Laboratories that calibrate gyroscopes, inertial measurement units and navigation systems need to point a unit in any direction and turn it at known rates. We want a three-axis position and rate table for this work. Each axis must turn without limit, with the unit under test live throughout.

It stands unbolted on the floor of a clean, heated laboratory, beside an existing control cabinet. The cabinet has three-phase servo amplifiers on a 48 V link, and its cables end in M26 circular plugs. Operators change loads by hand several times a day, so the load must be held still meanwhile, and must not swing down if power fails. We expect to sell 12 a year.

| Item | Target or limit |
|---|---|
| Load | 20 kg, within 300 mm diameter by 200 mm high |
| Load fixing | M6 threads in eight equal radial rows, at radii 67.5 to 167.5 mm in steps of 25 |
| Top rate, outer / middle / inner axis | 300 / 400 / 500 deg/s; 100 deg/s with all running |
| Acceleration, same order | 100 / 200 / 300 deg/s² |
| Position error / repeatability | 5 / 3 arc seconds |
| Mounting face | flat and true within 0.02 mm |
| Stray magnetic field at the load | under 0.1 mT |
| Lines to the unit under test | at least 20, of 1.5 A |
| Circle swept about the vertical axis | 800 mm diameter at most |
| Height swept with the load | 1,100 mm at most |
| Mass ready for work, without load | 180 kg at most |
| Protection | IP20 |
| Works cost, without cabinet | about 35,000 euros |

**Design reasoning**

**What the load asks of the axes**

The load is a cylinder of 300 by 200 with its centre 100 above the mounting face. If that face stands 85 in front of the middle axis, the load's centre is 185 out and pulls with 20 × 9.81 × 0.185 = 36 N m when the face is upright. This figure returns all through the design. The load's far corner sweeps √(150² + 285²) = 322 mm.

Five arc seconds at 100 mm radius is 0.0024 mm. A worm or a toothed belt has more lost motion than that, so I put frameless torque motors directly on all three axes. Each gets an absolute encoder of 26 bits, about 0.02 arc seconds a step.

**An open yoke, not a closed ring**

I could carry the inner axis in a closed ring with the load at the centre. The table has to be about 360 across to hold the outermost threads. A ring 40 thick with running room round it pushes each arm out by about 50, and the swept circle grows to about 820 mm. That breaks the limit, and the operator has to reach in through the ring.

I choose a U-shaped yoke with an overhung table. The arms stand 390 apart, which leaves 15 mm each side of the table. The pod covers end 352 from the centre and sweep 2 × √(352² + 84²) = 724 mm. The crossbeam's top lies 327 below the axes, 5 mm clear of the load's corner. The axes meet 670 above the floor, so the loaded machine reaches 992 mm, and the table faces up at 755, a fair height for loading.

**Balancing the pitch**

The overhang costs those 36 N m. Motors that held it continuously would be hot before they did any work, so the spindle carries steel plates of 208 diameter behind the roll drive. With 20 kg on the table it needs 89 mm of plate, about 24 kg centred 165 behind the axis, or 3.9 kg m. The load gives 3.7, and the bare table the rest. Plates of 10, 5, 2 and 1 mm allow steps of 1 mm, which leaves at most about 0.3 N m. The machine leaves with 41 mm fitted and five more 10 mm plates beside it. Six loose weights on the table's own threads balance the roll. A load of the full 300 mm leaves no room for them, and must itself be centred.

**Motors and holding**

Azimuth: say 140 kg turns at a generous 0.25 m radius. That is 8.8 kg m², and 100 deg/s² takes 15 N m. The 230 mm motor gives 25 rated and 50 peak.

Pitch: 100 kg at 0.2 m is 4 kg m², and 200 deg/s² takes 14 N m. One 150 mm motor gives 10.8, so I put one in each pod, for 21.6 rated and 44 peak. This also loads both arms alike.

Roll: load and table come to about 0.5 kg m², and 300 deg/s² takes 2.6 N m. The same 150 mm motor has ample margin. Using one motor, one end plate and one lock nut three times helps the cost.

A spring-applied brake of 32 N m in the left boss holds the pitch without power. It cannot hold an untrimmed full load, which with the table pulls 38 N m. An index plunger in the right boss therefore drops into one of twelve notches in the hub while the load is changed, and its sensor keeps the drives off until it is out. Azimuth is upright and needs no brake, but a hand on the load would turn it. A second plunger of the same kind, in a lug under the crossbeam, therefore drops into one of four holes round the base's ring cover, and its sensor is in series with the first. Roll is balanced, so I gave it no brake; the check below shows that this is too little.

**Yoke and base**

The yoke's arms are hollow boxes, 60 by 190 with 7 mm walls. At a peak of 22 N m per arm, the top of an arm turns 22,000 × 327 / (72,000 × 13.4 million) rad, about 1.5 arc seconds before counting the windows and the crossbeam. An arm 120 deep would turn 5, the whole allowance.

The yoke holds about 6 litres of metal. That is 16 kg in aluminium A356 and some 44 in iron, which would take the machine past 180 kg. It is sand cast with cores, because the closed hollow that carries the cables cannot be milled, and a pattern suits 12 a year. Both pitch seats are finished in line in one holding, square to the neck's face.

The base is sand-cast iron, because there weight helps. Its three feet stand on a 660 circle, still under the pods, each on a cast leg 50 wide with an upright rib. The legs add about 5 kg. The tipping edge is 165 from the centre, and the empty machine of 150 kg resists with 150 × 9.81 × 0.165 = 243 N m, against the pitch drive's 44.

**Bearings that stay true**

Azimuth, roll and each end of the pitch run in a back-to-back pair of angular contact bearings, preloaded by an inner and an outer spacer ground together. Azimuth uses 100 × 150 × 24, pitch 50 × 80 × 16 and roll 60 × 95 × 18. In the aluminium castings the pairs sit in steel sleeves, which grow with the bearings.

The right pitch pair is located. The left may slide 1 mm each way, since a spindle 10 °C warmer than the yoke grows about 0.08 mm longer. A keyed steel hub on each shaft presses the inner rings, carries the rotor and ends in a 15 degree taper for the encoder ring, which is drawn down until it runs true. The left pitch hub's taper stays empty. Gaps of 0.5 mm on azimuth and pitch, and 2 mm on roll, replace rubbing seals, whose friction would disturb slow rates.

**Table**

The table is stainless 304, 360 by 18, turned, pocketed 11 deep behind and ground on its face. It will not rust under bare hands and is nearly non-magnetic. A 1 mm soft magnetic sheet behind it screens the roll motor.

**Other pieces**

Shafts are 42CrMo4, turned and ground. Sleeves, hubs and spacers are C45, worked the same way. Pods, covers and end plates are turned from 6061, and flat covers are laser cut. None of these needs tooling. Motors, bearings, encoders, slip rings, brake, plungers, feet and connectors are bought.

**Cables through three endless joints**

The shafts are hollow, and one on each axis holds a slip ring: 72 ways in azimuth, 45 each in pitch and roll. The harness rises through the yoke's neck, runs up both arms, leaves below each boss and enters the pod from underneath. The user lines go on through the left trunnion and the roll shaft to a D-sub socket near the table's rim. Every slip ring has a connector at each end, so a link comes off without cutting a lead.

**Assembly and service**

The azimuth shaft, cap and bearings are fitted to the yoke on the bench and lowered into the base. The cap is screwed up from below, and the motor follows from below. The roll spindle is also built on the bench. It is then held between the arms while the trunnions pass in from outside; their 120 flanges go through the 126 seats. Sleeves, bearings, hubs and pods follow. Each rotor slides in on its hub's long seat, which guides it before the magnets reach the stator. Then come the table, the trim plates and the rear cover, and last the plungers, the hatches and the plugs.

For each new load the plates are changed. The cover needs 141 mm to clear the studs, and with the table up the crossbeam leaves 103, so the spindle is first driven level and locked there. With the 41 mm of plates left on, a full load is then about 23 N m out of balance. That is just over the motors' rated 21.6 for one short move, and within the brake's 32. Before unloading, the extra plates come off first, in the same position.

**Check against the brief**

- Load: met for a centred one with its centre up to about 100 mm above the table. For a higher one the trim plates run out, and it needs more of them, longer studs and a deeper rear cover. A 300 mm one off centre needs a place for weights at the table's rim. Both stay open, and the buyer must say whether such loads come. A load of the size asked clears the crossbeam by 5 mm, so a taller load will strike it.
- Load fixing: met, M6 in eight rows at the radii asked.
- Endless travel: met on all axes; each has a slip ring and no stop, and the load passes the crossbeam.
- Rates, alone and together: to be tested.
- Accelerations: met on torque, 15 of 25, 14 of 21.6 and 2.6 of 10.8 N m.
- Position error and repeatability: to be tested, after the measured angle errors are stored as corrections.
- Mounting face, 0.02 mm: to be tested on the finished machine.
- Stray field: to be tested.
- Lines: met, 24 of 2 A and an earth.
- Cabinet: met in link voltage and thread, with three-phase motors for 48 V and M26 sockets. The buyer must still say how its plugs' contacts are laid out, and whether it reads BiSS-C encoders and supplies 24 V for the brakes and 12 V for the encoders' boards.
- Swept circle: met, 724 mm as drawn. The longer left boss must stay within the (800 − 724) / 2 = 38 mm left on its side.
- Swept height: met, 992 mm.
- Mass: open. Added up piece by piece, the machine comes to 150 kg; 10.3 of loose weights and 13.3 of spare plates make 174. The 6 that are left must take the cables inside, the two brakes still to come and the longer left boss, whose masses have yet to be added.
- IP20: to be tested.
- Held during loading: met in pitch and azimuth by their plungers. The worst pull on the pitch, 48 N m as worked out below, puts 48 / 0.067 = 720 N on its 8 mm pin, or 14 N/mm² in shear; even the azimuth's own peak of 50 would put only 50 / 0.158 = 320 N on the other. It is missed in roll, which turns freely with the drives off. Roll must get a spring-applied brake.
- Held on power failure: missed for a full load without plates, and for one off the roll's centre. The pitch is held up to 32 N m out of balance, and in roll only a centred load stays. A full load without plates pulls 3.9 × 9.81 = 38 N m, and one that is also 150 off centre √(3.9² + 3²) × 9.81 = 48 N m, so the pitch needs a larger brake, with margin over that, and a longer left boss, since the present brake fills it. In roll a load inside its 300 circle pulls at most 20 × 9.81 × 0.15 = 29 N m, so its new brake needs more margin than the 9% that another of 32 N m would leave, and the spindle must be altered to take it. Still to be worked out are how much longer the left boss, its trunnion and its hub become, and where the roll's brake and its leads go.
- Standing unbolted: met against tipping by the drives. Creep on a smooth floor is to be tested: at a friction of 0.2 the feet hold 150 × 9.81 × 0.33 × 0.2 = 97 N m, against the azimuth's peak of 50. Lifting a foot of the empty machine takes a sideways push of 150 × 9.81 × 0.165 / 0.755 = 322 N at the upturned table, or 170 × 9.81 × 0.165 / 0.955 = 288 N at the top of a full load. Feet on a 360 circle, close round the drum, would keep the base small, but there, without the legs' 5 kg, about 170 N lifts one, so that someone leaning on the table could pull it over, and their grip of 51 N m barely passes the azimuth's peak.
- Cost: not costed; made and bought pieces must be priced against the 35,000 euros before release. The shared motor, the sand castings and the turned parts without tooling serve it.

The price of the open yoke is that every new load has to be balanced before it runs.

The model that follows still has the small pitch brake, and no brake on the roll. Both hold up its release.

design.py (build123d, millimetres) builds the pieces and their assembly, and ends with product, the parts list, where each made piece names the folder of its shop programs. Its other words: bodies: what moves as one, the first standing still; joins: how the copies of a body hold; joints: a tree, each at 0 in the pose drawn; after: joints that move first; holds_by: the pair that keeps a setting, or hand, or load; cables: drawn only; order: each copy with the way it comes from, and how far; show: about six seconds of the product at work; carries: the load of its use; yearly: how many are made in a year; spec: the ratings, loads, sizes and flows of such a product; drives: what moves each axis; tools: tool points with their payload; tolerances: datums, sizes and fits that matter, by piece. Part 1 of 3:

FILE: design.py
"""Three-axis position and rate table for 20 kg: azimuth, pitch and roll, each endless and driven directly."""
import math
from functools import cache
from itertools import accumulate
from typing import NamedTuple

from build123d import *


# ---------------------------------------------------------------- pose
AXES_HEIGHT = 670  # where the three axes meet
BLOCK_ANGLE = 225  # the base's connector block, from +x
TILT = 20  # table normal above level
ROLL_ANGLE = 9

# ---------------------------------------------------------------- fits and standard sizes
EDGE = 0.5  # lead-in and edge break
PILOT = 0.04  # play of a spigot, H7/g6
SQUARE_FIT = 0.01  # play of the ground pilots that keep the pitch axis in line, each ground to suit its seat
JOURNAL_FIT, SLIDING_SEAT = 0.01, 0.02  # k5 under inner rings and hubs, which go on warm; G6 round the pitch's outer rings
K5 = {48: (0.002, 0.013), 50: (0.002, 0.013), 60: (0.002, 0.015), 90: (0.003, 0.018), 100: (0.003, 0.018)}  # ISO 286
HUB_BAND = {48: (-0.005, 0.002), 90: (-0.007, 0.002)}  # a hub's bore, never loose on k5; its lock nut is drawn up again when it has cooled
BITE = 0.02  # the spacers are ground until a bearing pair stands this proud of its clamp
COVER_PLAY, PLATE_PLAY = 0.2, 0.1  # a motor's end plate is H8/f7; the read head is set on it with a feeler afterwards
BOND, STATOR_BOND = 0.06, 0.15  # glue lines on the diameter: steel on steel, and steel in aluminium, which is cured warm
STATOR_BITE = 0.04  # the end plate's lip is faced until the stack stands this proud of it
PITCH_OF = {3: 0.5, 4: 0.7, 5: 0.8, 6: 1, 8: 1.25, 10: 1.5, 12: 1.5, 16: 1.5, 20: 1.5}  # from M12, the fine threads of glands and plungers
CLEARANCE = {3: 3.4, 4: 4.5, 5: 5.5, 6: 6.6, 8: 9, 10: 11}  # ISO 273
CAP_HEAD = {3: (5.5, 2.5), 4: (7, 3), 5: (8.5, 4), 6: (10, 5), 8: (13, 6), 10: (16, 8)}  # ISO 4762: head, key
BUTTON_HEAD = {3: (5.7, 1.65, 2), 4: (7.6, 2.2, 2.5), 5: (9.5, 2.75, 3)}  # ISO 7380: head, height, key
SUNK_HEAD = {3: (6.72, 2), 4: (8.96, 2.5)}  # ISO 10642: head, key
KEY_B, KEY_H, KEY_L, KEY_T1, KEY_T2 = 8, 7, 32, 4, 3.3  # DIN 6885 A
DOWEL_D, DOWEL_L, DOWEL_HOLE = 6, 16, 6.3  # ISO 2338: pressed into one flange, it only clocks the other

# ---------------------------------------------------------------- base, heights from the floor
FLANGE_D, FLANGE_BOTTOM, FLANGE_TOP = 400, 70, 92
DRUM_D, DRUM_TOP = 320, 228
RING_TOP, RING_WALL, RING_BORE = 260, 4, 216
RIM_TOP = RING_TOP - RING_WALL
RING_SCREW_Z, RING_SCREWS = 236, 6
# The machine is lifted by two round slings, choked on the yoke's arms under the bosses, above its centre of gravity.
LASH_Z, LASH_ANGLES, LASH_HOLE = 244, (-15, 75, 165, 255), 20.5  # DIN 580 M8 eyes lash it for transport; their collars seat on the iron. They come out before azimuth turns, or its plunger's lug strikes them
DRUM_BORE, RIM_BORE, POCKET_DRAFT = 304, 290, 3
WEB_BOTTOM, WEB_TOP, REGISTER = 185, 197, 3
SEAT_BOSS_D, SEAT_BOSS_TOP = 192, 240
CONE_D, CONE_TOP_D, CONE_TOP = 214, 188, 276
CONE_BORE, CONE_PCD, CONE_SCREWS, CONE_ACCESS = 183, 174, 8, 14  # screwed from below; one hole passes the yoke's screws in turn
FLOOR_D, FLOOR_T, FLOOR_PCD, FLOOR_SCREWS, FLOOR_GAP = 336, 2, 322, 6, 0.6  # bottom cover, in halves that pass between the feet
FOOT_PCD, FOOT_ANGLES = 660, (60, 180, 300)  # wide against tipping, and still under the pods
LEG_START, LEG_W, LEG_RIB_T, LEG_RIB = 180, 50, 10, (156, 165)  # each foot's leg; its rib rises from the drum's wall at this radius, to this height
FOOT_D, FOOT_RIM, FOOT_TOP_D, FOOT_TOP, FOOT_BALL = 58, 10, 26, 21, 14
FOOT_HEX, FOOT_HEX_Z, FOOT_STEM_TOP, FOOT_NUT_Z, NUT_H = 14, (26, 34), 89, 45, 8.4
JAM_NUT_H = 5  # under the flange
EARTH_R, EARTH_ANGLE = 180, 220

# connector block, its face square to the base's +x
BLOCK_FACE, BLOCK_W, BLOCK_H, BLOCK_Z = 171, 146, 50, 124
BLOCK_SCREWS, BLOCK_SINK = (136, 40), 5
SOCKET_STEP, SOCKET_FLANGE, SOCKET_T, SOCKET_SCREWS = 47, 33, 2.5, 26
SOCKET_THREAD, SOCKET_NOSE, SOCKET_TAIL_D, SOCKET_TAIL, SOCKET_HOLE = 26, 16, 22, 10, 24
PLUG_START, PLUG_RING_D, PLUG_RING_END, PLUG_D, PLUG_END = 6, 34, 24, 31, 41
PLUG_CLAMP_END, BAND_D, BAND_END, BOOT_D, BOOT_END, LEAD_END = 51, 21, 58, 17, 98, (134, 118)
DUST_CAP_D, DUST_CAP_END = 33, 29

# ---------------------------------------------------------------- yoke, from where the axes meet
ARM_IN, ARM_OUT, YOKE_DEPTH = 195, 255, 190
BEAM_TOP, BEAM_BOTTOM = -327, -384
CORNER_OUT, CORNER_IN, CORNER_R, YOKE_EDGE_R = 65, 46, 14, 3
BOSS_END = 280
NECK_D, NECK_FACE = 186, -393
YOKE_WALL, CORE_R, CORE_TOP, BOSS_RING_D = 7, 5, -55, 180
PAD_D, PAD_T, NECK_PILOT, NECK_PCD, NECK_SCREWS = 150, 22, 100, 168, 8  # the screws stand outside the bearings
RIB_T, RIB_H, RIB_R, ARM_RIB_Z, BEAM_RIB_X = 7, 8, 2, -268, 178
WINDOW, WINDOW_ARM_Z, WINDOW_BEAM_X = (90, 26), -195, 100
HATCH, HATCH_T, HATCH_SCREWS = (130, 46), 2, 112
BOSS_BORE = 152
GLAND_Z, GLAND_THREAD = -119, 8
GLANDS = {"Cable gland": (16, 19, 21, 10), "Harness gland": (20, 22, 21, 12), "Sensor gland": (12, 15, 18, 3), "Azimuth gland": (12, 15, 18, 3)}  # thread, across flats, height, cable
SENSOR_GLAND_Z = -105  # in the back of the right arm
AZIMUTH_GLAND = (205, -335)  # x and z, in the back of the right corner
STOW_X, STOW_FACE, STOW_PAD = 263, 97, 28
STOW_D, STOW_PITCH, STOW_THREAD, STOW_AF, STOW_HEX = 16, 1.5, 26, 19, 8  # the index plunger's body
STOW_PIN, STOW_TRAVEL, STOW_KNOB, STOW_KNOBH = 8, 8, 31, 29  # its pin and knob
STOW_SENSOR = (6, 10, 6)
HOLD_X, HOLD_T, HOLD_R, HOLD_ANGLES = 187, 24, 17, (45, 135, 225, 315)  # the azimuth's plunger: its lug under the crossbeam, and its holes in the ring cover

# pods, along the pitch drive
POD_D, WAIST_D, WAIST_END, POD_SHOULDER, POD_SEAM = 190, 176, 94, 101, 136
POD_BORE, POD_PILOT = 176, 4
POD_SET_Z, POD_SETS = 84, 6
POD_SLOT_Z, POD_SLOT, POD_SLOT_FLOOR = 115, (32, 13), 78  # cable way in the underside; the cover's lowest screw ends flush with it
PRY_W, PRY_L = 3, 40
LID_RIM, LID_END, LID_END_D, LID_WALL, LID_PCD, LID_SCREWS, LID_SINK = 140, 149, 168, 3, 182, 6, 10
SADDLE = (16, 13, 20)

# ---------------------------------------------------------------- spindle housing, along the roll axis
BARREL_D, BARREL_FRONT, BARREL_RECESS = 180, 62, 154
STUB_D, STUB_END = 120, 156  # behind the table
STUB_CORE_D, STUB_CORE_END, STUB_PILOT = 78, 80, 84
TRUNNION_D, TRUNNION_FLANGE_T, TRUNNION_PCD, TRUNNION_SCREWS = 80, 12, 102, 6
DUCT_X, DUCT_BOSS_D, DUCT_D = 95, 28, 16
BACK_D, BACK_END, BACK_EDGE = 220, -224, 8
BACK_WALL, BACK_CORNER, BACK_LAP, BACK_FLANGE_T, BACK_SLOPE, BACK_SCREWS = 4, 5, 12, 19, 6, 6
TRIM_D, TRIM_PCD, PILLAR_L = 208, 190, 30
# The pitch is trimmed in steps of 1 mm of plate, to within 0.3 N m. The 41 mm that are fitted balance the six weights, and 6 mm the bare
# table; with the five further 10 mm plates that come with the machine, 89 mm balance 20 kg whose centre is 100 above the table.
TRIM_PLATES = {"Trim weight": (10, 3), "Half trim weight": (5, 1), "Thin trim weight": (2, 2), "Fine trim weight": (1, 2)}  # thickness, how many
TRIM_STUD_L, TRIM_STUD_IN, TRIM_NUT_H = 110, 11, 7  # the studs take 92 mm of plates
PILLAR_ANGLES = (25, 115, 205, 295)

# ---------------------------------------------------------------- table
TABLE_D, TABLE_T, TABLE_FACE = 360, 18, 85
TABLE_BACK = TABLE_FACE - TABLE_T
TABLE_ROWS, ROW_HOLES, ROW_START, ROW_STEP, ROW_MOUTH = 8, 5, 67.5, 25, 7.5
HUB_PCD, HUB_SCREWS, HUB_SINK_D, HUB_SINK = 100, 8, 15, 8.5
CAP_D, CAP_T, CAP_PCD, CAP_ANGLE = 82, 3, 70, 67.5
TABLE_BORE, CHANNEL_W, CHANNEL_DEPTH = 60, 12, 13
CHANNELS = ((20, 163), (-64, -168))  # from and to, toward the socket: the cable's, and one that balances it
DSUB_R, DSUB_ANGLE = 165, 112.5
DSUB_FLANGE, DSUB_SHELL, DSUB_CUT, DSUB_SCREWS = (39.2, 12.5, 1), (26, 8.4, 6), (28.2, 11.2), 33.3  # D-sub, shell size A
SHIELD_D, SHIELD_BORE, SHIELD_T, SHIELD_PCDS = 352, 124, 1, (210, 310)
POCKET_REACH, POCKET_RIB, POCKET_R, POCKET_DEPTH = (72, 160), 16, 10, 11  # in the back, between the rows
BIG_WEIGHT, SMALL_WEIGHT = (70, 75), (50, 40)
STUD_L, STUD_DEPTH = 20, 12


# ---------------------------------------------------------------- drives
class Motor(NamedTuple):
    """A frameless torque motor with the hub, nut, encoder ring, slip ring and end plate of its size."""
    od: float
    gap_d: float
    bore: float
    ends: float  # height of the end windings
    slots: int
    poles: int
    seat: float  # hub on shaft
    shaft_bore: float
    thread: tuple  # lock nut: diameter, pitch
    nut: tuple  # outside, width, room for its socket
    ring: float  # encoder ring, outside
    slip: tuple  # slip ring: body, length, flange, screw circle
    plate: tuple  # end plate: outside, screw circle, screws, their size
    plug: tuple  # on the slip ring's far end: diameter, length
    joiner: tuple  # harness connector on the end plate: width, y


class Drive(NamedTuple):
    """One joint's stack; z runs from the first bearing's face, away from the load."""
    motor: Motor
    bearing: tuple  # bore, outside, width, ball, balls
    spacer: float
    abut: tuple  # shoulders of the inner and the outer ring
    stack_z: float

    bearings_end = property(lambda d: 2 * d.bearing[2] + d.spacer)
    plate_z = property(lambda d: d.stack_z + STACK + d.motor.ends + WINDING_GAP)
    deck_z = property(lambda d: d.plate_z + PLATE_T)
    ring_z = property(lambda d: d.deck_z + 2)
    end_z = property(lambda d: d.ring_z + 2)
    nut_z = property(lambda d: d.ring_z - 22)
    seat_end = property(lambda d: d.nut_z - 6)
    thread_end = property(lambda d: d.nut_z + d.motor.nut[1] + 2)
    key_z = property(lambda d: (d.bearings_end + d.seat_end) / 2)


STACK, AIR_GAP, STACK_RIM, MAGNET_OVER, WINDING_GAP, PLATE_T = 30, 0.6, 3, 2, 1.5, 5
LARGE = Motor(230, 184, 160, 9.5, 48, 44, 90, 60, (80, 2), (105, 15, 122), 150, (45, 100, 76, 68), (262, 246, 8, 6), (34, 45), (64, -70))
SMALL = Motor(150, 116, 98, 7.5, 36, 42, 48, 26, (45, 1.5), (65, 10, 77), 100, (25, 90, 42, 35), (174, 164, 4, 5), (22, 58), (44, -43))
AZIMUTH = Drive(LARGE, (100, 150, 24, 15, 20), 10, (112, 138), 75)  # 7020 pair
PITCH = Drive(SMALL, (50, 80, 16, 9, 18), 10, (59, 72), 78)  # 7010 pair
ROLL = Drive(SMALL, (60, 95, 18, 10, 18), 24, (69, 86), 96)  # 7012 pair
AZIMUTH_ZERO, PITCH_ZERO, ROLL_ZERO = 247, 203, 45  # the first bearing's face on each axis
AZIMUTH_FLANGE_D, AZIMUTH_FLANGE_T, ROLL_FLANGE_D, ROLL_FLANGE_T, SPIGOT = 182, 12, 120, 14, 4
PITCH_SLEEVE_D, ROLL_SLEEVE_D, SLEEVE_FLANGE_D, SLEEVE_FLANGE_T, SLEEVE_PCD, SLEEVE_SCREWS = 126, 120, 150, 8, 138, 6
SLEEVE_WAIST_D, SLEEVE_WAIST = 96, (0, 25)  # the pitch sleeve bears in the yoke at its two ends
LIP_T, CLAMP_T, CLAMP_NOSE, CLAMP_SCREWS = 6, 5, 1, 6
FLOAT = 1  # the left pair slides this far each way; on the right a ground ring fills that room
HOUSING_TURN, HOUSING_SINK = 30, {5: 9, 6: 11}  # a stator's housing has sunk screws of its own, between the end plate's
COLLAR_T, HUB_POCKET = 4, (116, 148, 26)  # the ring pocket lightens the azimuth hub: inside, outside, depth
STOW_DISC_D, STOW_DISC_T, STOW_NOTCH_W, STOW_NOTCH_R, STOW_NOTCHES = 141, 10, 8.2, 62, 12  # a key reaches the sleeve's screws through the notches
BRAKE_D, BRAKE_BORE, BRAKE_Z, BRAKE_T, BRAKE_FOOT_D, BRAKE_SINK = 148, 76, 53, 16, 9, 8  # in the left boss
BRAKE_DISC_D, BRAKE_DISC_T, BRAKE_PLATE_T, BRAKE_HUB_L, BRAKE_GAP = 124, 3, 2, 8, 0.1
BRAKE_NOSE, BRAKE_FLATS, BRAKE_FLATS_END = 66, 60, 63  # the disc floats on two flats of the hub
BRAKE_PLUG, BRAKE_PLUG_Y, BRAKE_WAY, BRAKE_WAY_D, BRAKE_WAY_L = (10, 10, 6), -61, (-73, 50), 8, 32  # its lead slants down into the arm
ENCODER_H, ENCODER_SECTION, ENCODER_SCREWS, ENCODER_SINK, RIDE_HEIGHT = 10, 10, 6, 3.5, 0.8
TAPER, TAPER_L, TAPER_H, TAPER_GAP = 15, 7, 5, 1  # the ring's screws draw it down its taper until it runs true within 0.002
READ_HEAD, READ_HEAD_SCREWS = (17, 36, 16.5), 18
SLIP_FLANGE_T, SLIP_HEAD_D, SLIP_HEAD_H, SLIP_LUG, SLIP_LUG_SCREW = 3, 20, 16, (7, 21, 4.5), 17
TAB_POST, TAB_POST_L, TAB_T, TAB_W, TAB_EYE = (80, 9), 15, 1, 3.5, 7
LEAD_ANGLE, LEAD_HOLE = 145, 16  # the motor's plug passes sideways
LOW, HIGH = 12.3, 17.3  # cable heights above a deck: under the torque arm, and over the encoder ring
FEED_D, LANE_STEP = 4.5, 8
USER_D, HARNESS_D, LEAD_D = 8, 12, 3  # 25 screened cores; 47 up the left arm; brake and sensor
CLIP, CLIP_Y, CLIP_FOOT, CLIP_SCREW_Y = (16, 6, 16.5), 20, 3, 12.5
JOINER_L, JOINER_T, JOINER_Z, JOINER_EARS, JOINER_EAR_T = 24, 10, 13, (3.5, -8.5), 1.5  # where a slip ring's head is plugged to the harness
BOARD_R, BOARD_HALF_ANGLE, BOARD_T, BOARD_POST_L, BOARD_SHIFT = (55, 85), 40, 1.6, 5, 30
BOARD_SCREWS = ((-40, 57), (0, 80.5), (40, 57))
PHASE_PINS, PHASE_PITCH, PHASE_PIN_X, PHASE_Y, PHASE_HOLE = {"Power plug": 3, "Motor plug": 5}, 3.96, 9.5, 67, 1.7  # JST VH
BOARD_PLUGS = {  # place, mated size: JST PH for signals, with their wires bent over; side-entry JST VH for the phases
    "Signal plug": ((21, 59), (17.9, 4.5, 13)), "Encoder plug": ((-28, 53.5), (13.9, 4.5, 13)),
    "Power plug": ((18, PHASE_Y + PHASE_PITCH), (21, 11.8, 10.5)), "Motor plug": ((-18, PHASE_Y), (21, 19.7, 10.5))}

# ---------------------------------------------------------------- frames
CENTRE = Pos(0, 0, AXES_HEIGHT)
BASE = Rot(0, 0, BLOCK_ANGLE)
SPINDLE = CENTRE * Rot(90 - TILT, 0, 0)
TABLE = SPINDLE * Rot(0, 0, ROLL_ANGLE)
FLIP = Rot(180, 0, 0)
ON_AZIMUTH = Plane((0, 0, AZIMUTH_ZERO), x_dir=(0, -1, 0), z_dir=(0, 0, -1)).location
ON_RIGHT = Plane((PITCH_ZERO, 0, 0), x_dir=(0, 1, 0), z_dir=(1, 0, 0)).location
ON_SIDES = (ON_RIGHT, Rot(0, 0, 180) * ON_RIGHT)
ON_ROLL = Plane((0, 0, ROLL_ZERO), x_dir=(0, 1, 0), z_dir=(0, 0, -1)).location
ON_BLOCK = Plane((BLOCK_FACE, 0, BLOCK_Z), x_dir=(0, 1, 0), z_dir=(1, 0, 0)).location
ON_DSUB = Rot(0, 0, DSUB_ANGLE - 90) * Pos(0, DSUB_R, TABLE_FACE)
ON_STOW = Plane((STOW_X, STOW_FACE, 0), x_dir=(1, 0, 0), z_dir=(0, 1, 0)).location
ON_HOLD = Plane((HOLD_X, 0, LASH_Z - AXES_HEIGHT), x_dir=(0, 0, -1), z_dir=(1, 0, 0)).location
ON_GLANDS = dict(zip(GLANDS, [*[side * Pos(0, GLAND_Z, ARM_OUT - PITCH_ZERO) for side in ON_SIDES],
                              Plane(((ARM_IN + ARM_OUT) / 2, YOKE_DEPTH / 2, SENSOR_GLAND_Z), x_dir=(1, 0, 0), z_dir=(0, 1, 0)).location,
                              Plane((AZIMUTH_GLAND[0], YOKE_DEPTH / 2, AZIMUTH_GLAND[1]), x_dir=(1, 0, 0), z_dir=(0, 1, 0)).location]))
ON_WINDOWS = [Plane((x, YOKE_DEPTH / 2, z), x_dir=along, z_dir=(0, 1, 0)).location for s in (1, -1) for x, z, along in (
    (s * (ARM_IN + ARM_OUT) / 2, WINDOW_ARM_Z, (0, 0, 1)), (s * WINDOW_BEAM_X, (BEAM_TOP + BEAM_BOTTOM) / 2, (1, 0, 0)))]
UP = (Align.CENTER, Align.CENTER, Align.MIN)
DOWN = (Align.CENTER, Align.CENTER, Align.MAX)


# ---------------------------------------------------------------- sketches and hole patterns
def section(corners):
    """Half section of a round piece from its (diameter, z) corners; a third size chamfers that corner, or rounds it if negative."""
    with BuildSketch() as half:
        Polygon(*[(c[0] / 2, c[1]) for c in corners], align=None)
        for d, z, size in (c for c in corners if len(c) == 3):
            corner = half.vertices().sort_by_distance((d / 2, z, 0))[0]
            chamfer(corner, size) if size > 0 else fillet(corner, -size)
    return Plane.XZ * half.sketch


def tube(bore, od, z0, z1, edge=EDGE):
    return [(bore, z0, edge), (od, z0, edge), (od, z1, edge), (bore, z1, edge)]


def circle(pcd, n, z, start=0, down=False):
    """n places on a circle; each one's z points out of the face."""
    return [Rot(0, 0, start + 360 * k / n) * Pos(pcd / 2, 0, z) * Rot(180 * down, 0, 0) for k in range(n)]


def radial(d, z, angles):
    return [Rot(0, 0, a) * Pos(d / 2, 0, z) * Rot(0, 90, 0) for a in angles]


def evenly(n, start=0):
    return [start + 360 * k / n for k in range(n)]


def grid(w, h, z=0):
    return [Pos(x * w / 2, y * h / 2, z) for x in (-1, 1) for y in (-1, 1)]


def within(frames, places):
    return [frame * place for frame in frames for place in places]


def raised(places, by):
    return [place * Pos(0, 0, by) for place in places]


class Holes(NamedTuple):
    """kind: drill, tap, ream, sink (a flat counterbore) or cone (a countersink)."""
    name: str
    kind: str
    places: list
    d: float
    depth: float
    through: bool = False

    core = property(lambda h: round(h.d - PITCH_OF[h.d], 1) if h.kind == "tap" else h.d)
    drilled = property(lambda h: h.depth + (3 * PITCH_OF[h.d] if h.kind == "tap" and not h.through else 0))


def clear(name, places, m, depth):
    return Holes(name, "drill", places, CLEARANCE[m], depth, True)


def countersink(name, places, d):
    return Holes(name, "cone", places, d, d / 2)


def drill(patterns):
    """Cuts these hole patterns from the part being built."""
    for h in patterns:
        if h.kind == "cone":
            corners = [(0, 0), (h.d, 0), (0, -h.d / 2)]
        elif h.through or h.kind == "sink":
            corners = [(0, 0), (h.d, 0), (h.d, -h.depth), (0, -h.depth)]
        else:
            below = [(h.core, -h.depth), (h.core, -h.drilled)] if h.kind == "tap" else []
            corners = [(0, 0), (h.d, 0), (h.d, -h.depth), *below, (0, -h.drilled - 0.3 * h.core)]
        with BuildPart() as cutter:
            revolve(section(corners), Axis.Z)
        with Locations(*h.places):
            add(cutter.part, mode=Mode.SUBTRACT)


def turned(corners, holes=()):
    """A piece that is all section and holes."""
    with BuildPart() as piece:
        revolve(section(corners), Axis.Z)
        drill(holes)
    return piece.part


# ---------------------------------------------------------------- pieces that every drive has
def plate_screws(drive, z):
    _, pcd, n, _ = drive.motor.plate
    return circle(pcd, n, z, 180 / n)


def housing_screws(drive, z):
    return [Rot(0, 0, -HOUSING_TURN) * place for place in plate_screws(drive, z)]


def housing_holes(drive, foot):
    """A stator's housing is screwed down at its foot, and its end plate is screwed to it."""
    m, own = drive.motor.plate[3], housing_screws(drive, drive.plate_z)
    return [clear("housing screws", own, m, drive.plate_z - foot), Holes("housing screws", "sink", own, HOUSING_SINK[m], m + 1),
            Holes("end plate", "tap", plate_screws(drive, drive.plate_z), m, 13)]


def housing_heads(drive):
    return housing_screws(drive, drive.plate_z - drive.motor.plate[3] - 1)


def brake_screws(z):
    return circle(SLEEVE_PCD, 3, z, 90)


def joiner_posts(motor):
    width, y = motor.joiner
    return [Pos(s * (width / 2 + JOINER_EARS[0]), y + JOINER_EARS[1]) for s in (-1, 1)]


def taper_d(motor, height):
    """The encoder ring's seat, this far above the ring's underside."""
    return round(motor.ring - 2 * ENCODER_SECTION + 2 * (TAPER_L - height) * math.tan(math.radians(TAPER)), 3)


def encoder_screws(motor, z):
    return circle(motor.ring - ENCODER_SECTION, ENCODER_SCREWS, z, 30)


def slip_screws(motor, z):
    return circle(motor.slip[3], 3, z, 10)


def clamp_screws(drive, z):
    return circle(drive.bearing[1] + 13, CLAMP_SCREWS, z, 30)


def on_head(drive):
    return Pos(-(drive.motor.ring + READ_HEAD[0]) / 2 - RIDE_HEIGHT, 0, drive.deck_z)


def on_board(drive):
    return Pos(0, BOARD_SHIFT * (drive.motor is LARGE), drive.deck_z)


def on_lead(drive, z):
    motor = drive.motor
    return Rot(0, 0, LEAD_ANGLE) * Pos((motor.od + motor.gap_d) / 4 - 3.5, 0, z)


def lane(drive, k=0):
    """Where the signal cable (0) and the power cable (1) pass the encoder ring."""
    return drive.motor.ring / 2 + (17 if drive.motor is LARGE else 12) + k * LANE_STEP


def on_clip(drive):
    return Pos(lane(drive, 0.5), CLIP_SCREW_Y, drive.deck_z)


def on_key(drive):
    return Pos(drive.motor.seat / 2 - KEY_T1, 0, drive.key_z) * Rot(0, 90, 0)


HEAD_SCREWS = [Pos(0, s * READ_HEAD_SCREWS / 2) for s in (-1, 1)]
BOARD_POSTS = [Pos(x, y) for x, y in BOARD_SCREWS]
TAB_POSTS = [Pos(TAB_POST[0], s * TAB_POST[1]) for s in (-1, 1)]
TAB_SCREWS = [*TAB_POSTS, Pos(0, SLIP_LUG_SCREW)]
SLIP_LUG_TOP = PITCH.deck_z + TAB_POST_L - PITCH.end_z


def shaft_corners(drive, head):
    """A hollow shaft: its head, then journal, hub seat, lock nut thread and slip ring face."""
    motor, journal, journal_end = drive.motor, drive.bearing[0] + JOURNAL_FIT, drive.bearings_end - 1
    thread, pitch = motor.thread
    return [*head, (drive.abut[0], 0, EDGE), (journal, 0), (journal, journal_end, EDGE), (motor.seat + JOURNAL_FIT, journal_end),
            (motor.seat + JOURNAL_FIT, drive.seat_end, EDGE), (thread, drive.seat_end), (thread, drive.thread_end, 0.75 * pitch),
            (motor.slip[2] - 1, drive.thread_end), (motor.slip[2] - 1, drive.end_z, EDGE), (motor.shaft_bore, drive.end_z, EDGE)]


def shaft_end_holes(drive):
    return [Holes("slip ring", "tap", slip_screws(drive.motor, drive.end_z), 3, 7)]


def shaft(drive, corners, holes):
    with BuildPart() as piece:
        revolve(section(corners), Axis.Z)
        with BuildSketch(on_key(drive)):  # keyway, DIN 6885
            SlotOverall(KEY_L, KEY_B)
        extrude(amount=KEY_H, mode=Mode.SUBTRACT)
        drill(holes + shaft_end_holes(drive))
    return piece.part


def hub_corners(drive, nose=None, disc=False):
    """The steel hub presses the inner rings and carries the encoder ring. Its long seat guides the rotor before the magnets reach the stator."""
    motor, start, rotor_z = drive.motor, drive.bearings_end, drive.stack_z - MAGNET_OVER
    nose, collar, seat, cup = nose or drive.abut[0] + 1, motor.bore + 6, motor.bore - BOND, motor.nut[2]
    shoulder, top = drive.ring_z - TAPER_GAP, drive.ring_z + TAPER_H
    rise = [(nose, rotor_z - COLLAR_T), (collar, rotor_z - COLLAR_T, EDGE)]
    if disc:
        a, b = STOW_DISC_Z
        rise = [(nose, a), (STOW_DISC_D, a, EDGE), (STOW_DISC_D, b, EDGE), (collar, b)]
    fall = [(seat, shoulder, 1)] if motor is SMALL else [(seat, drive.plate_z - 1, 1), (motor.ring - 2, drive.plate_z - 1), (motor.ring - 2, shoulder, EDGE)]
    return [(motor.seat, start, 1), (nose, start, EDGE), *rise, (collar, rotor_z, EDGE), (seat, rotor_z), *fall,
            (taper_d(motor, -TAPER_GAP), shoulder), (taper_d(motor, TAPER_H), top), (cup, top, EDGE), (cup, drive.nut_z), (motor.seat, drive.nut_z, EDGE)]


def hub_holes(drive):
    return [Holes("encoder ring", "tap", encoder_screws(drive.motor, drive.ring_z - TAPER_GAP), 3, 7)]


STOW_DISC_Z = [STOW_X - PITCH_ZERO + s * STOW_DISC_T / 2 for s in (-1, 1)]
PITCH_HUB_CORNERS, BRAKE_HUB_CORNERS = hub_corners(PITCH, disc=True), hub_corners(PITCH, nose=BRAKE_NOSE)


def hub(drive, corners):
    with BuildPart() as piece:
        revolve(section(corners), Axis.Z)
        with BuildSketch(Plane.XY.offset(drive.bearings_end)):  # keyway, DIN 6885
            Rectangle(drive.motor.seat / 2 + KEY_T2, KEY_B, align=(Align.MIN, Align.CENTER))
        extrude(amount=drive.nut_z - drive.bearings_end, mode=Mode.SUBTRACT)
        drill(hub_holes(drive))
    return piece.part


def plate_corners(drive):
    """The end plate's lip centres it and clamps the bonded stator on its shoulder; its deck carries read head, torque arm, clip and board."""
    motor, lip_z = drive.motor, drive.stack_z + STACK - STATOR_BITE
    od, lip, inside, bore = motor.plate[0], motor.od + STATOR_BOND - PLATE_PLAY, motor.od - 2 * STACK_RIM, motor.ring + 2
    return [(inside, lip_z, EDGE), (lip, lip_z, EDGE), (lip, drive.plate_z), (od, drive.plate_z, EDGE), (od, drive.deck_z, EDGE),
            (bore, drive.deck_z, EDGE), (bore, drive.plate_z, EDGE), (inside, drive.plate_z)]


def plate_holes(drive):
    small = [*within([on_head(drive)], HEAD_SCREWS), *within([on_board(drive)], BOARD_POSTS), on_clip(drive),
             *raised(TAB_POSTS + joiner_posts(drive.motor), drive.deck_z)]
    return [clear("plate screws", plate_screws(drive, drive.deck_z), drive.motor.plate[3], PLATE_T),
            Holes("motor leads", "drill", [on_lead(drive, drive.deck_z)], LEAD_HOLE, PLATE_T, True),
            Holes("read head and posts", "tap", small, 3, PLATE_T, True)]


NOTCH_W, NOTCH_FLOOR = 18, 76  # where the harness comes in past the small end plate


def make_end_plate():
    with BuildPart() as plate:
        revolve(section(plate_corners(PITCH)), Axis.Z)
        with BuildSketch(Plane.XY.offset(PITCH.plate_z)):
            with Locations((0, -NOTCH_FLOOR - NOTCH_W)):
                SlotOverall(2 * NOTCH_W, NOTCH_W, rotation=90)
        extrude(amount=PLATE_T, mode=Mode.SUBTRACT)
        drill(plate_holes(PITCH))
    return plate.part


def spacer_corners(drive, outer):
    """Inner and outer spacer are ground together, and so set the preload."""
    bore, od = drive.bearing[:2]
    return tube(drive.abut[1], od - 0.1, 0, drive.spacer) if outer else tube(bore + 0.1, drive.abut[0], 0, drive.spacer)


def clamp_corners(drive):
    bore, nose, od = drive.abut[1], drive.bearing[1] - COVER_PLAY, drive.bearing[1] + 23
    return [(bore, -CLAMP_NOSE - BITE, EDGE), (nose, -CLAMP_NOSE - BITE, EDGE), (nose, 0), (od, 0, EDGE), (od, CLAMP_T, EDGE), (bore, CLAMP_T, EDGE)]


def clamp_holes(drive):
    return [clear("clamp screws", clamp_screws(drive, CLAMP_T), 4, CLAMP_T)]


def make_torque_arm():
    """A tether square to the slip ring's lug: it keeps the head from turning, and bends with its run-out."""
    post, lug = (screw.position for screw in TAB_SCREWS[1:])
    with BuildPart() as arm:
        with BuildSketch() as tab:
            with Locations((post + lug) / 2):
                Rectangle((post - lug).length, TAB_W, rotation=math.degrees(math.atan2(post.Y - lug.Y, post.X - lug.X)))
            with Locations(lug):
                Circle(TAB_EYE / 2)
            with Locations((TAB_POST[0], 0)):
                SlotCenterToCenter(2 * TAB_POST[1], TAB_EYE, rotation=90)
            with Locations(*TAB_SCREWS):
                Circle(CLEARANCE[3] / 2, mode=Mode.SUBTRACT)
            necks = [e for e in tab.edges().filter_by(GeomType.LINE) if e.length > TAB_POST[0] / 2]
            fillet([v for e in necks for v in e.vertices()], 2)
        extrude(amount=TAB_T)
    return arm.part


def make_axis_board():
    """Gathers a drive's leads in keyed plugs, and makes the encoder's 5 V."""
    reach = 2 * BOARD_R[1]
    with BuildPart() as board:
        with BuildSketch():
            Circle(BOARD_R[1])
            Circle(BOARD_R[0], mode=Mode.SUBTRACT)
            Polygon((0, 0), *[(s * reach * math.tan(math.radians(BOARD_HALF_ANGLE)), reach) for s in (1, -1)], align=None, mode=Mode.INTERSECT)
            with Locations(*BOARD_POSTS):
                Circle(1.6, mode=Mode.SUBTRACT)
            for name, pins in PHASE_PINS.items():
                x, y = BOARD_PLUGS[name][0]
                with Locations((math.copysign(PHASE_PIN_X, x), y)), GridLocations(0, PHASE_PITCH, 1, pins):
                    Circle(PHASE_HOLE / 2, mode=Mode.SUBTRACT)
        extrude(amount=BOARD_T)
    return board.part


# ---------------------------------------------------------------- base and azimuth
def floor_screws(z):
    return circle(FLOOR_PCD, FLOOR_SCREWS, z, 180 / FLOOR_SCREWS, down=True)


RIM_D = DRUM_D - 2 * RING_WALL
SOCKETS = [ON_BLOCK * Pos(k * SOCKET_STEP, 0) for k in (1, 0, -1)]  # power, feedback, user lines
BLOCK_BOLTS = within([ON_BLOCK], grid(*BLOCK_SCREWS))
BLOCK_DEPTH = BLOCK_FACE - math.sqrt((DRUM_D / 2) ** 2 - (BLOCK_W / 2) ** 2)
FEET = [Rot(0, 0, a) * Pos(FOOT_PCD / 2, 0) for a in FOOT_ANGLES]
EARTH = Rot(0, 0, EARTH_ANGLE) * Pos(EARTH_R, 0, FLANGE_TOP)
BASE_CORNERS = [
    (DRUM_BORE, FLANGE_BOTTOM), (FLANGE_D, FLANGE_BOTTOM, 1), (FLANGE_D, FLANGE_TOP, 1), (DRUM_D, FLANGE_TOP, -1.5),
    (DRUM_D, DRUM_TOP, EDGE), (RIM_D - COVER_PLAY, DRUM_TOP), (RIM_D - COVER_PLAY, RIM_TOP, 1), (RIM_BORE, RIM_TOP),
    (RIM_BORE - POCKET_DRAFT, WEB_TOP, -6), (SEAT_BOSS_D + POCKET_DRAFT, WEB_TOP, -6), (SEAT_BOSS_D, SEAT_BOSS_TOP),
    (AZIMUTH.bearing[1], SEAT_BOSS_TOP, 1), (AZIMUTH.bearing[1], AZIMUTH_ZERO - AZIMUTH.bearings_end),
    (AZIMUTH.abut[1], AZIMUTH_ZERO - AZIMUTH.bearings_end, EDGE), (AZIMUTH.abut[1], WEB_BOTTOM, EDGE), (LARGE.plate[0], WEB_BOTTOM),
    (LARGE.plate[0], WEB_BOTTOM - REGISTER, 1), (DRUM_BORE - 2 * POCKET_DRAFT, WEB_BOTTOM - REGISTER, -6)]
CONE_BOLTS = circle(CONE_PCD, CONE_SCREWS, WEB_BOTTOM, down=True)
BASE_TOP_HOLES = [Holes("earth stud", "tap", [EARTH], 6, 13)]
BASE_BOTTOM_HOLES = [
    clear("bearing cap", CONE_BOLTS, 6, SEAT_BOSS_TOP - WEB_BOTTOM),
    Holes("feet", "tap", [foot * Pos(0, 0, FLANGE_BOTTOM) * FLIP for foot in FEET], 10, FLANGE_TOP - FLANGE_BOTTOM, True),
    Holes("bottom cover", "tap", floor_screws(FLANGE_BOTTOM), 4, 10),
    Holes("stator housing", "tap", within([ON_AZIMUTH], housing_screws(AZIMUTH, AZIMUTH_ZERO - WEB_BOTTOM)), 6, WEB_TOP - WEB_BOTTOM, True)]
BASE_SIDE_HOLES = [
    Holes("ring cover", "tap", radial(RIM_D, RING_SCREW_Z, evenly(RING_SCREWS)), 4, 14, True),
    Holes("lashing eyes", "tap", radial(RIM_D, LASH_Z, LASH_ANGLES), 8, 14, True),
    Holes("room for the azimuth's pin", "drill", radial(RIM_D, LASH_Z, HOLD_ANGLES), 10, 5),
    Holes("cable ways", "drill", raised(SOCKETS, DRUM_D / 2 - BLOCK_FACE), SOCKET_HOLE, 28, True),
    Holes("connector block", "tap", raised(BLOCK_BOLTS, 4 - BLOCK_DEPTH), 4, 21, True)]


def base_leg():
    """One foot's leg, along x: as thick as the flange, with an upright rib from the drum."""
    foot, (rib_r, rib_z) = FOOT_PCD / 2, LEG_RIB
    with BuildPart() as leg:
        with BuildSketch(Plane.XY.offset(FLANGE_BOTTOM)):
            with Locations(((LEG_START + foot) / 2, 0)):
                SlotCenterToCenter(foot - LEG_START, LEG_W)
        extrude(amount=FLANGE_TOP - FLANGE_BOTTOM)
        chamfer(leg.edges().group_by(Axis.Z)[-1], 2)
        with BuildSketch(Plane.XZ):
            Polygon((rib_r, FLANGE_TOP - 12), (foot, FLANGE_TOP - 12), (rib_r, rib_z), align=None)
        extrude(amount=LEG_RIB_T / 2, both=True)
    return leg.part


def make_base():
    leg = base_leg()
    with BuildPart() as base:
        revolve(section(BASE_CORNERS), Axis.Z)
        with Locations(*[Rot(0, 0, a) for a in FOOT_ANGLES]):
            add(leg)
        drill(BASE_TOP_HOLES + BASE_BOTTOM_HOLES + BASE_SIDE_HOLES)
    return base.part


RING_CORNERS = [(RIM_D, DRUM_TOP, EDGE), (DRUM_D, DRUM_TOP, EDGE), (DRUM_D, RING_TOP, 1), (RING_BORE, RING_TOP, EDGE), (RING_BORE, RIM_TOP, EDGE), (RIM_D, RIM_TOP)]
RING_BOLTS = radial(DRUM_D, RING_SCREW_Z, evenly(RING_SCREWS))
RING_HOLES = [clear("ring screws", RING_BOLTS, 4, RING_WALL + 1), countersink("ring screws", RING_BOLTS, SUNK_HEAD[4][0]),
              Holes("lashing eyes", "drill", radial(DRUM_D, LASH_Z, LASH_ANGLES), LASH_HOLE, RING_WALL + 1, True),
              Holes("azimuth's pin", "drill", radial(DRUM_D, LASH_Z, HOLD_ANGLES), STOW_NOTCH_W, RING_WALL + 1, True)]


def make_ring_cover():
    return turned(RING_CORNERS, RING_HOLES)


CONE_END, CONE_SEAT = AZIMUTH_ZERO - CONE_TOP, AZIMUTH_ZERO - SEAT_BOSS_TOP
CONE_CORNERS = [(CONE_BORE, CONE_END, EDGE), (CONE_TOP_D, CONE_END), (CONE_D, AZIMUTH_ZERO - RING_TOP), (CONE_D, CONE_SEAT, 1),
                (AZIMUTH.bearing[1] + PILOT, CONE_SEAT, EDGE), (AZIMUTH.bearing[1] + PILOT, BITE), (AZIMUTH.abut[1], BITE, EDGE), (AZIMUTH.abut[1], -LIP_T, EDGE), (CONE_BORE, -LIP_T)]
CONE_HOLES = [Holes("cap screws", "tap", circle(CONE_PCD, CONE_SCREWS, CONE_SEAT), 6, CONE_SEAT + LIP_T, True),
              Holes("way to the yoke's screws", "drill", circle(NECK_PCD, 1, CONE_SEAT, 180 / CONE_SCREWS), CONE_ACCESS, CONE_SEAT + LIP_T, True)]


def make_bearing_cap():
    return turned(CONE_CORNERS, CONE_HOLES)


NECK_Z = AZIMUTH_ZERO - AXES_HEIGHT - NECK_FACE
NECK_BOLTS = circle(NECK_PCD, NECK_SCREWS, NECK_Z, 180 / NECK_SCREWS)
NECK_DOWEL = circle(NECK_PCD, 1, NECK_Z)
AZIMUTH_SHAFT_CORNERS = shaft_corners(AZIMUTH, [
    (LARGE.shaft_bore, NECK_Z - SPIGOT, 2), (NECK_PILOT - PILOT, NECK_Z - SPIGOT, 1), (NECK_PILOT - PILOT, NECK_Z), (AZIMUTH_FLANGE_D, NECK_Z, EDGE),
    (AZIMUTH_FLANGE_D, NECK_Z + AZIMUTH_FLANGE_T, EDGE), (AZIMUTH.abut[0], NECK_Z + AZIMUTH_FLANGE_T, -1.5)])


def from_behind(places):
    return [place * FLIP for place in places]


AZIMUTH_SHAFT_HOLES = [clear("yoke screws", from_behind(NECK_BOLTS), 8, AZIMUTH_FLANGE_T), Holes("dowel", "drill", from_behind(NECK_DOWEL), DOWEL_HOLE, AZIMUTH_FLANGE_T, True)]


def make_azimuth_shaft():
    return shaft(AZIMUTH, AZIMUTH_SHAFT_CORNERS, AZIMUTH_SHAFT_HOLES)


HOUSING_Z = AZIMUTH_ZERO - WEB_BOTTOM
STATOR_HOUSING_CORNERS = [
    (LARGE.od - 2 * STACK_RIM, HOUSING_Z, EDGE), (LARGE.plate[0] - PILOT, HOUSING_Z, 1), (LARGE.plate[0] - PILOT, AZIMUTH.plate_z, EDGE),
    (LARGE.od + STATOR_BOND, AZIMUTH.plate_z, 1), (LARGE.od + STATOR_BOND, AZIMUTH.stack_z), (LARGE.od - 2 * STACK_RIM, AZIMUTH.stack_z, EDGE)]
STATOR_HOUSING_HOLES = housing_holes(AZIMUTH, HOUSING_Z)


def make_stator_housing():
    return turned(STATOR_HOUSING_CORNERS, STATOR_HOUSING_HOLES)


HUB_POCKET_Z = AZIMUTH.stack_z - MAGNET_OVER - COLLAR_T


def make_azimuth_hub():
    inside, outside, depth = HUB_POCKET
    with BuildPart() as piece:
        add(hub(AZIMUTH, hub_corners(AZIMUTH)))
        with BuildSketch(Plane.XY.offset(HUB_POCKET_Z)):
            Circle(outside / 2)
            Circle(inside / 2, mode=Mode.SUBTRACT)
        extrude(amount=depth, mode=Mode.SUBTRACT)
    return piece.part


def make_azimuth_end_plate():
    return turned(plate_corners(AZIMUTH), plate_holes(AZIMUTH))


def make_azimuth_inner_spacer():
    return turned(spacer_corners(AZIMUTH, outer=False))


def make_azimuth_outer_spacer():
    return turned(spacer_corners(AZIMUTH, outer=True))


def make_bottom_cover():
    with BuildPart() as cover:
        with BuildSketch() as half:
            Circle(FLOOR_D / 2)
            with PolarLocations(FLOOR_PCD / 2, FLOOR_SCREWS, 180 / FLOOR_SCREWS):
                Circle(CLEARANCE[4] / 2, mode=Mode.SUBTRACT)
            with Locations((0, FLOOR_GAP / 2)):
                Rectangle(FLOOR_D, FLOOR_D, align=(Align.CENTER, Align.MIN), mode=Mode.INTERSECT)
            fillet(half.vertices().group_by(Axis.Y)[0], 3)
        extrude(amount=FLOOR_T)
    return cover.part


BLOCK_SOCKETS = [Pos(k * SOCKET_STEP, 0) for k in (1, 0, -1)]
BLOCK_HOLES = [
    Holes("sockets", "drill", BLOCK_SOCKETS, SOCKET_HOLE, BLOCK_DEPTH, True),
    clear("block screws", grid(*BLOCK_SCREWS), 4, BLOCK_DEPTH),
    Holes("block screws", "sink", grid(*BLOCK_SCREWS), 7.5, BLOCK_SINK),
    Holes("socket screws", "tap", within(BLOCK_SOCKETS, grid(SOCKET_SCREWS, SOCKET_SCREWS)), 3, 7)]


def make_connector_block():
    with BuildPart() as block:
        Box(BLOCK_W, BLOCK_H, BLOCK_DEPTH, align=DOWN)
        chamfer(block.faces().sort_by(Axis.Z)[-1].edges(), EDGE)
        with Locations((0, 0, -BLOCK_FACE)):  # its back lies on the drum
            Cylinder(DRUM_D / 2, BLOCK_H, rotation=(90, 0, 0), mode=Mode.SUBTRACT)
        drill(BLOCK_HOLES)
    return block.part


# ---------------------------------------------------------------- yoke and pitch
def yoke_outline(inset, top):
    """The U from the front, drawn in by inset all round, with its arms up to top."""
    slant = inset * math.tan(math.radians(22.5))
    half = [(ARM_OUT - CORNER_OUT - slant, BEAM_BOTTOM + inset), (ARM_OUT - inset, BEAM_BOTTOM + CORNER_OUT + slant), (ARM_OUT - inset, top),
            (ARM_IN + inset, top), (ARM_IN + inset, BEAM_TOP + CORNER_IN - slant), (ARM_IN - CORNER_IN + slant, BEAM_TOP - inset)]
    with BuildSketch() as outline:
        Polygon(*half, *[(-x, z) for x, z in half[::-1]], align=None)
        fillet(outline.vertices().filter_by(lambda v: v.Y < top - 1), CORNER_R)
    return Plane.XZ * outline.sketch


def yoke_side():
    """The arms from the side: their tops are the bosses' round."""
    with BuildSketch() as side:
        Circle(YOKE_DEPTH / 2)
        Rectangle(YOKE_DEPTH, -2 * BEAM_BOTTOM, align=(Align.CENTER, Align.MAX))
    return Plane.YZ * side.sketch


@cache
def yoke_hollow():
    """The room inside arms and crossbeam, less the boss rings, the neck's pad and four ribs."""
    inside = YOKE_DEPTH - 2 * YOKE_WALL
    with BuildPart() as room:
        extrude(yoke_outline(YOKE_WALL, CORE_TOP), amount=inside / 2, both=True)
        Cylinder(BOSS_RING_D / 2, 2 * BOSS_END, rotation=(0, 90, 0), mode=Mode.SUBTRACT)
        sides = [e for face in room.faces().filter_by(Plane.XZ) for e in face.edges()]
        fillet([e for e in room.edges() if e in sides or e.center().Z > -BOSS_RING_D / 2 - 1], CORE_R)
        with Locations((0, 0, NECK_FACE)):
            Cylinder(PAD_D / 2, PAD_T, align=UP, mode=Mode.SUBTRACT)
        fillet(room.edges(Select.NEW), RIB_R)
        for s in (1, -1):
            arm = Plane.XY.offset(ARM_RIB_Z).shift_origin((s * (ARM_IN + ARM_OUT) / 2, 0, ARM_RIB_Z))
            beam = Plane((s * BEAM_RIB_X, 0, (BEAM_TOP + BEAM_BOTTOM) / 2 + RIB_H), x_dir=(0, 0, 1), z_dir=(1, 0, 0))
            for plane, width in ((arm, ARM_OUT - ARM_IN), (beam, BEAM_TOP - BEAM_BOTTOM + 2 * RIB_H)):
                with BuildSketch(plane):
                    Rectangle(width + 3 * RIB_H, YOKE_DEPTH)
                    RectangleRounded(width - 2 * (YOKE_WALL + RIB_H), inside - 4 * RIB_H, 10, mode=Mode.SUBTRACT)
                extrude(amount=RIB_T / 2, both=True, mode=Mode.SUBTRACT)
                fillet(room.edges(Select.NEW), RIB_R)
    return room.part


BOSS_Z = BOSS_END - PITCH_ZERO
SLEEVE_END = PITCH.bearings_end + CLAMP_NOSE
SLEEVE_SEAT = SLEEVE_END - SLEEVE_FLANGE_T
ON_NECK = Pos(0, 0, -AXES_HEIGHT) * ON_AZIMUTH
HATCH_BOLTS = [Pos(s * HATCH_SCREWS / 2, 0) for s in (-1, 1)]


def sleeve_screws(z, down=False):
    return circle(SLEEVE_PCD, SLEEVE_SCREWS, z, 0, down)


YOKE_HOLES = [
    Holes("sleeves", "tap", within(ON_SIDES, sleeve_screws(SLEEVE_SEAT)), 5, 13),
    Holes("pods", "tap", within(ON_SIDES, housing_screws(PITCH, BOSS_Z)), 5, 13),
    *[Holes(name, "tap", [place], GLANDS[name][0], YOKE_WALL, True) for name, place in ON_GLANDS.items()],
    Holes("brake lead", "drill", [ON_SIDES[1] * Pos(0, *BRAKE_WAY) * Rot(-45, 0, 0)], BRAKE_WAY_D, BRAKE_WAY_L, True),
    Holes("stow pin", "tap", [ON_STOW], STOW_D, STOW_FACE - BOSS_BORE / 2 + 1, True),
    Holes("azimuth's plunger", "tap", [ON_HOLD], STOW_D, HOLD_T, True),
    Holes("azimuth shaft", "tap", within([ON_NECK], NECK_BOLTS), 8, BEAM_BOTTOM + YOKE_WALL - NECK_FACE, True),
    Holes("dowel", "ream", within([ON_NECK], NECK_DOWEL), DOWEL_D, 10),
    Holes("hatches", "tap", within(ON_WINDOWS, HATCH_BOLTS), 4, YOKE_WALL, True)]


def stow_pad(stock=0):
    return ON_STOW * turned([(0, -YOKE_WALL), (STOW_PAD + 2, -YOKE_WALL), (STOW_PAD - 2 * stock / YOKE_WALL, stock), (0, stock)])


def make_yoke():
    with BuildPart() as yoke:
        extrude(yoke_outline(0, YOKE_DEPTH), amount=YOKE_DEPTH, both=True)
        extrude(yoke_side(), amount=BOSS_END, both=True, mode=Mode.INTERSECT)
        fillet([e for face in yoke.faces().filter_by(Plane.YZ) + yoke.faces().filter_by(Plane.XZ) for e in face.edges()
                if abs(e.center().Y) > YOKE_DEPTH / 2 - 0.1 and e.center().Z < -1 or e.center().Z > 1], YOKE_EDGE_R)
        with Locations(*ON_SIDES):  # bosses
            with Locations((0, 0, BOSS_Z)):
                Cylinder(YOKE_DEPTH / 2, BOSS_END - ARM_OUT + 2 * YOKE_EDGE_R, align=DOWN)
        with Locations((0, 0, NECK_FACE)):
            Cylinder(NECK_D / 2, BEAM_BOTTOM - NECK_FACE + YOKE_EDGE_R, align=UP)
        add(stow_pad())
        with BuildSketch(Plane.YZ.offset(HOLD_X)):  # lug of the azimuth's plunger
            with Locations((0, LASH_Z - AXES_HEIGHT)):
                Circle(HOLD_R)
                Rectangle(2 * HOLD_R, BEAM_BOTTOM + YOKE_EDGE_R - LASH_Z + AXES_HEIGHT, align=(Align.CENTER, Align.MIN))
        extrude(amount=-HOLD_T)
        add(yoke_hollow(), mode=Mode.SUBTRACT)
        with BuildSketch(*ON_WINDOWS):  # core windows in the back
            SlotOverall(*WINDOW)
        extrude(amount=-YOKE_WALL - CORE_R, mode=Mode.SUBTRACT)
        with Locations(*ON_SIDES):  # seats of the bearing sleeve and the pod, finished in line and square to the neck's face
            add(turned([(0, -20), (PITCH_SLEEVE_D, -20), (PITCH_SLEEVE_D, SLEEVE_SEAT, 1), (BOSS_BORE, SLEEVE_SEAT), (BOSS_BORE, BOSS_Z - 1),
                        (BOSS_BORE + 2, BOSS_Z), (0, BOSS_Z)]), mode=Mode.SUBTRACT)
        with Locations((0, 0, NECK_FACE)):  # pilot of the azimuth shaft, and the cable way
            Cylinder(NECK_PILOT / 2, SPIGOT + 1, align=UP, mode=Mode.SUBTRACT)
            Cone(NECK_PILOT / 2 + 1, NECK_PILOT / 2, 1, align=UP, mode=Mode.SUBTRACT)
            Cylinder(LARGE.shaft_bore / 2, PAD_T, align=UP, mode=Mode.SUBTRACT)
        drill(YOKE_HOLES)
    return yoke.part


def make_hatch():
    with BuildPart() as hatch:
        with BuildSketch():
            RectangleRounded(*HATCH, 8)
            with Locations(*HATCH_BOLTS):
                Circle(CLEARANCE[4] / 2, mode=Mode.SUBTRACT)
        extrude(amount=HATCH_T)
    return hatch.part


SLEEVE_NOSE = ARM_IN - PITCH_ZERO
PITCH_SEAT = PITCH.bearing[1] + SLIDING_SEAT
PITCH_SLEEVE_CORNERS = [  # the nose lies flush with the arm, and makes a labyrinth with the trunnion
    (TRUNNION_D + 1, SLEEVE_NOSE, EDGE), (PITCH_SLEEVE_D - SQUARE_FIT, SLEEVE_NOSE, EDGE), (PITCH_SLEEVE_D - SQUARE_FIT, SLEEVE_SEAT), (SLEEVE_FLANGE_D, SLEEVE_SEAT, EDGE),
    (SLEEVE_FLANGE_D, SLEEVE_END, EDGE), (PITCH_SEAT, SLEEVE_END, EDGE), (PITCH_SEAT, -FLOAT), (PITCH.abut[1], -FLOAT, EDGE),
    (PITCH.abut[1], SLEEVE_NOSE / 2, EDGE), (TRUNNION_D + 1, SLEEVE_NOSE / 2)]

PITCH_SLEEVE_HOLES = [clear("sleeve screws", sleeve_screws(SLEEVE_END), 5, SLEEVE_FLANGE_T), Holes("clamp ring", "tap", clamp_screws(PITCH, SLEEVE_END), 4, 9),
                      Holes("brake", "tap", brake_screws(SLEEVE_END), 4, SLEEVE_FLANGE_T, True)]


def make_pitch_sleeve():
    with BuildPart() as sleeve:
        revolve(section(PITCH_SLEEVE_CORNERS), Axis.Z)
        revolve(section([(d, z) for d, z in zip((SLEEVE_WAIST_D, SLEEVE_FLANGE_D, SLEEVE_FLANGE_D, SLEEVE_WAIST_D), sorted(SLEEVE_WAIST * 2))]), Axis.Z, mode=Mode.SUBTRACT)
        drill(PITCH_SLEEVE_HOLES)
    return sleeve.part


STUB_Z = STUB_END - PITCH_ZERO
TRUNNION_BOLTS = circle(TRUNNION_PCD, TRUNNION_SCREWS, STUB_Z, 20)
TRUNNION_DOWEL = circle(TRUNNION_PCD, 1, STUB_Z, 50)
TRUNNION_ROOM = 58
TRUNNION_CORNERS = shaft_corners(PITCH, [
    (SMALL.shaft_bore, -16, 2), (TRUNNION_ROOM, -16, -3), (TRUNNION_ROOM, STUB_Z - SPIGOT, 1), (STUB_PILOT - SQUARE_FIT, STUB_Z - SPIGOT, 1), (STUB_PILOT - SQUARE_FIT, STUB_Z),
    (STUB_D, STUB_Z, EDGE), (STUB_D, STUB_Z + TRUNNION_FLANGE_T, EDGE), (TRUNNION_D, STUB_Z + TRUNNION_FLANGE_T, -2),
    (TRUNNION_D, SLEEVE_NOSE / 2 - 1, EDGE), (PITCH.abut[0], SLEEVE_NOSE / 2 - 1, -1.5)])
TRUNNION_HOLES = [clear("flange screws", from_behind(TRUNNION_BOLTS), 6, TRUNNION_FLANGE_T), Holes("dowel", "drill", from_behind(TRUNNION_DOWEL), DOWEL_HOLE, TRUNNION_FLANGE_T, True)]


def make_trunnion():
    return shaft(PITCH, TRUNNION_CORNERS, TRUNNION_HOLES)


def make_pitch_hub():  # on the right, with the disc that the stow pin locks
    with BuildPart() as piece:
        add(hub(PITCH, PITCH_HUB_CORNERS))
        with BuildSketch(Plane.XY.offset(STOW_DISC_Z[0])):
            with PolarLocations(STOW_DISC_D / 2, STOW_NOTCHES):
                SlotCenterToCenter(STOW_DISC_D - 2 * STOW_NOTCH_R, STOW_NOTCH_W)
        extrude(amount=STOW_DISC_T, mode=Mode.SUBTRACT)
    return piece.part


def make_brake_hub():  # on the left, with the flats that drive the brake's disc
    with BuildPart() as piece:
        add(hub(PITCH, BRAKE_HUB_CORNERS))
        with BuildSketch(Plane.XY.offset(PITCH.bearings_end)):
            Rectangle(2 * BRAKE_NOSE, 2 * BRAKE_NOSE)
            Rectangle(2 * BRAKE_NOSE, BRAKE_FLATS, mode=Mode.SUBTRACT)
        extrude(amount=BRAKE_FLATS_END - PITCH.bearings_end, mode=Mode.SUBTRACT)
    return piece.part


def make_locating_ring():  # of one size: the ground seats and shoulders put the roll axis within 0.2 of the azimuth
    with BuildPart() as ring:
        Cylinder(PITCH.bearing[1] / 2 - COVER_PLAY, FLOAT, align=UP)
        Hole(PITCH.abut[1] / 2)
    return ring.part


def make_pitch_clamp_ring():
    return turned(clamp_corners(PITCH), clamp_holes(PITCH))


def make_pitch_inner_spacer():
    return turned(spacer_corners(PITCH, outer=False))


def make_pitch_outer_spacer():
    return turned(spacer_corners(PITCH, outer=True))


POD_CORNERS = [
    (SMALL.od - 2 * STACK_RIM, BOSS_Z - POD_PILOT, EDGE), (BOSS_BORE - PILOT, BOSS_Z - POD_PILOT, EDGE), (BOSS_BORE - PILOT, BOSS_Z), (WAIST_D, BOSS_Z, EDGE),
    (WAIST_D, WAIST_END, -3), (POD_D, POD_SHOULDER, -3), (POD_D, POD_SEAM, EDGE), (POD_BORE, POD_SEAM, EDGE), (POD_BORE, PITCH.plate_z),
    (SMALL.od + STATOR_BOND, PITCH.plate_z, 1), (SMALL.od + STATOR_BOND, PITCH.stack_z), (SMALL.od - 2 * STACK_RIM, PITCH.stack_z, EDGE)]
POD_SETS_AT = radial(WAIST_D, POD_SET_Z, evenly(POD_SETS, -90))  # the first is at the bottom
POD_HOLES = [*housing_holes(PITCH, BOSS_Z), Holes("pod cover", "tap", circle(LID_PCD, LID_SCREWS, POD_SEAM, 30), 3, 8)]
POD_SIDE_HOLES = [Holes("stator set screws", "tap", POD_SETS_AT, 5, (WAIST_D - SMALL.od) / 2 + 1, True)]
ON_POD_SLOT = radial(2 * POD_SLOT_FLOOR, POD_SLOT_Z, [-90])[0]
PRY_X = math.sqrt(POD_D ** 2 - PRY_L ** 2) / 2


def make_pod():
    with BuildPart() as pod:
        revolve(section(POD_CORNERS), Axis.Z)
        with BuildSketch(ON_POD_SLOT):
            SlotOverall(*POD_SLOT)
        extrude(amount=POD_D / 2, mode=Mode.SUBTRACT)
        with Locations((0, 0, POD_SEAM)):  # pry slots at the seam
            with PolarLocations(PRY_X, 2):
                Box(PRY_L, PRY_L + 2, PRY_W, align=(Align.MIN, Align.CENTER, Align.MAX), mode=Mode.SUBTRACT)
        drill(POD_HOLES + POD_SIDE_HOLES)
    return pod.part
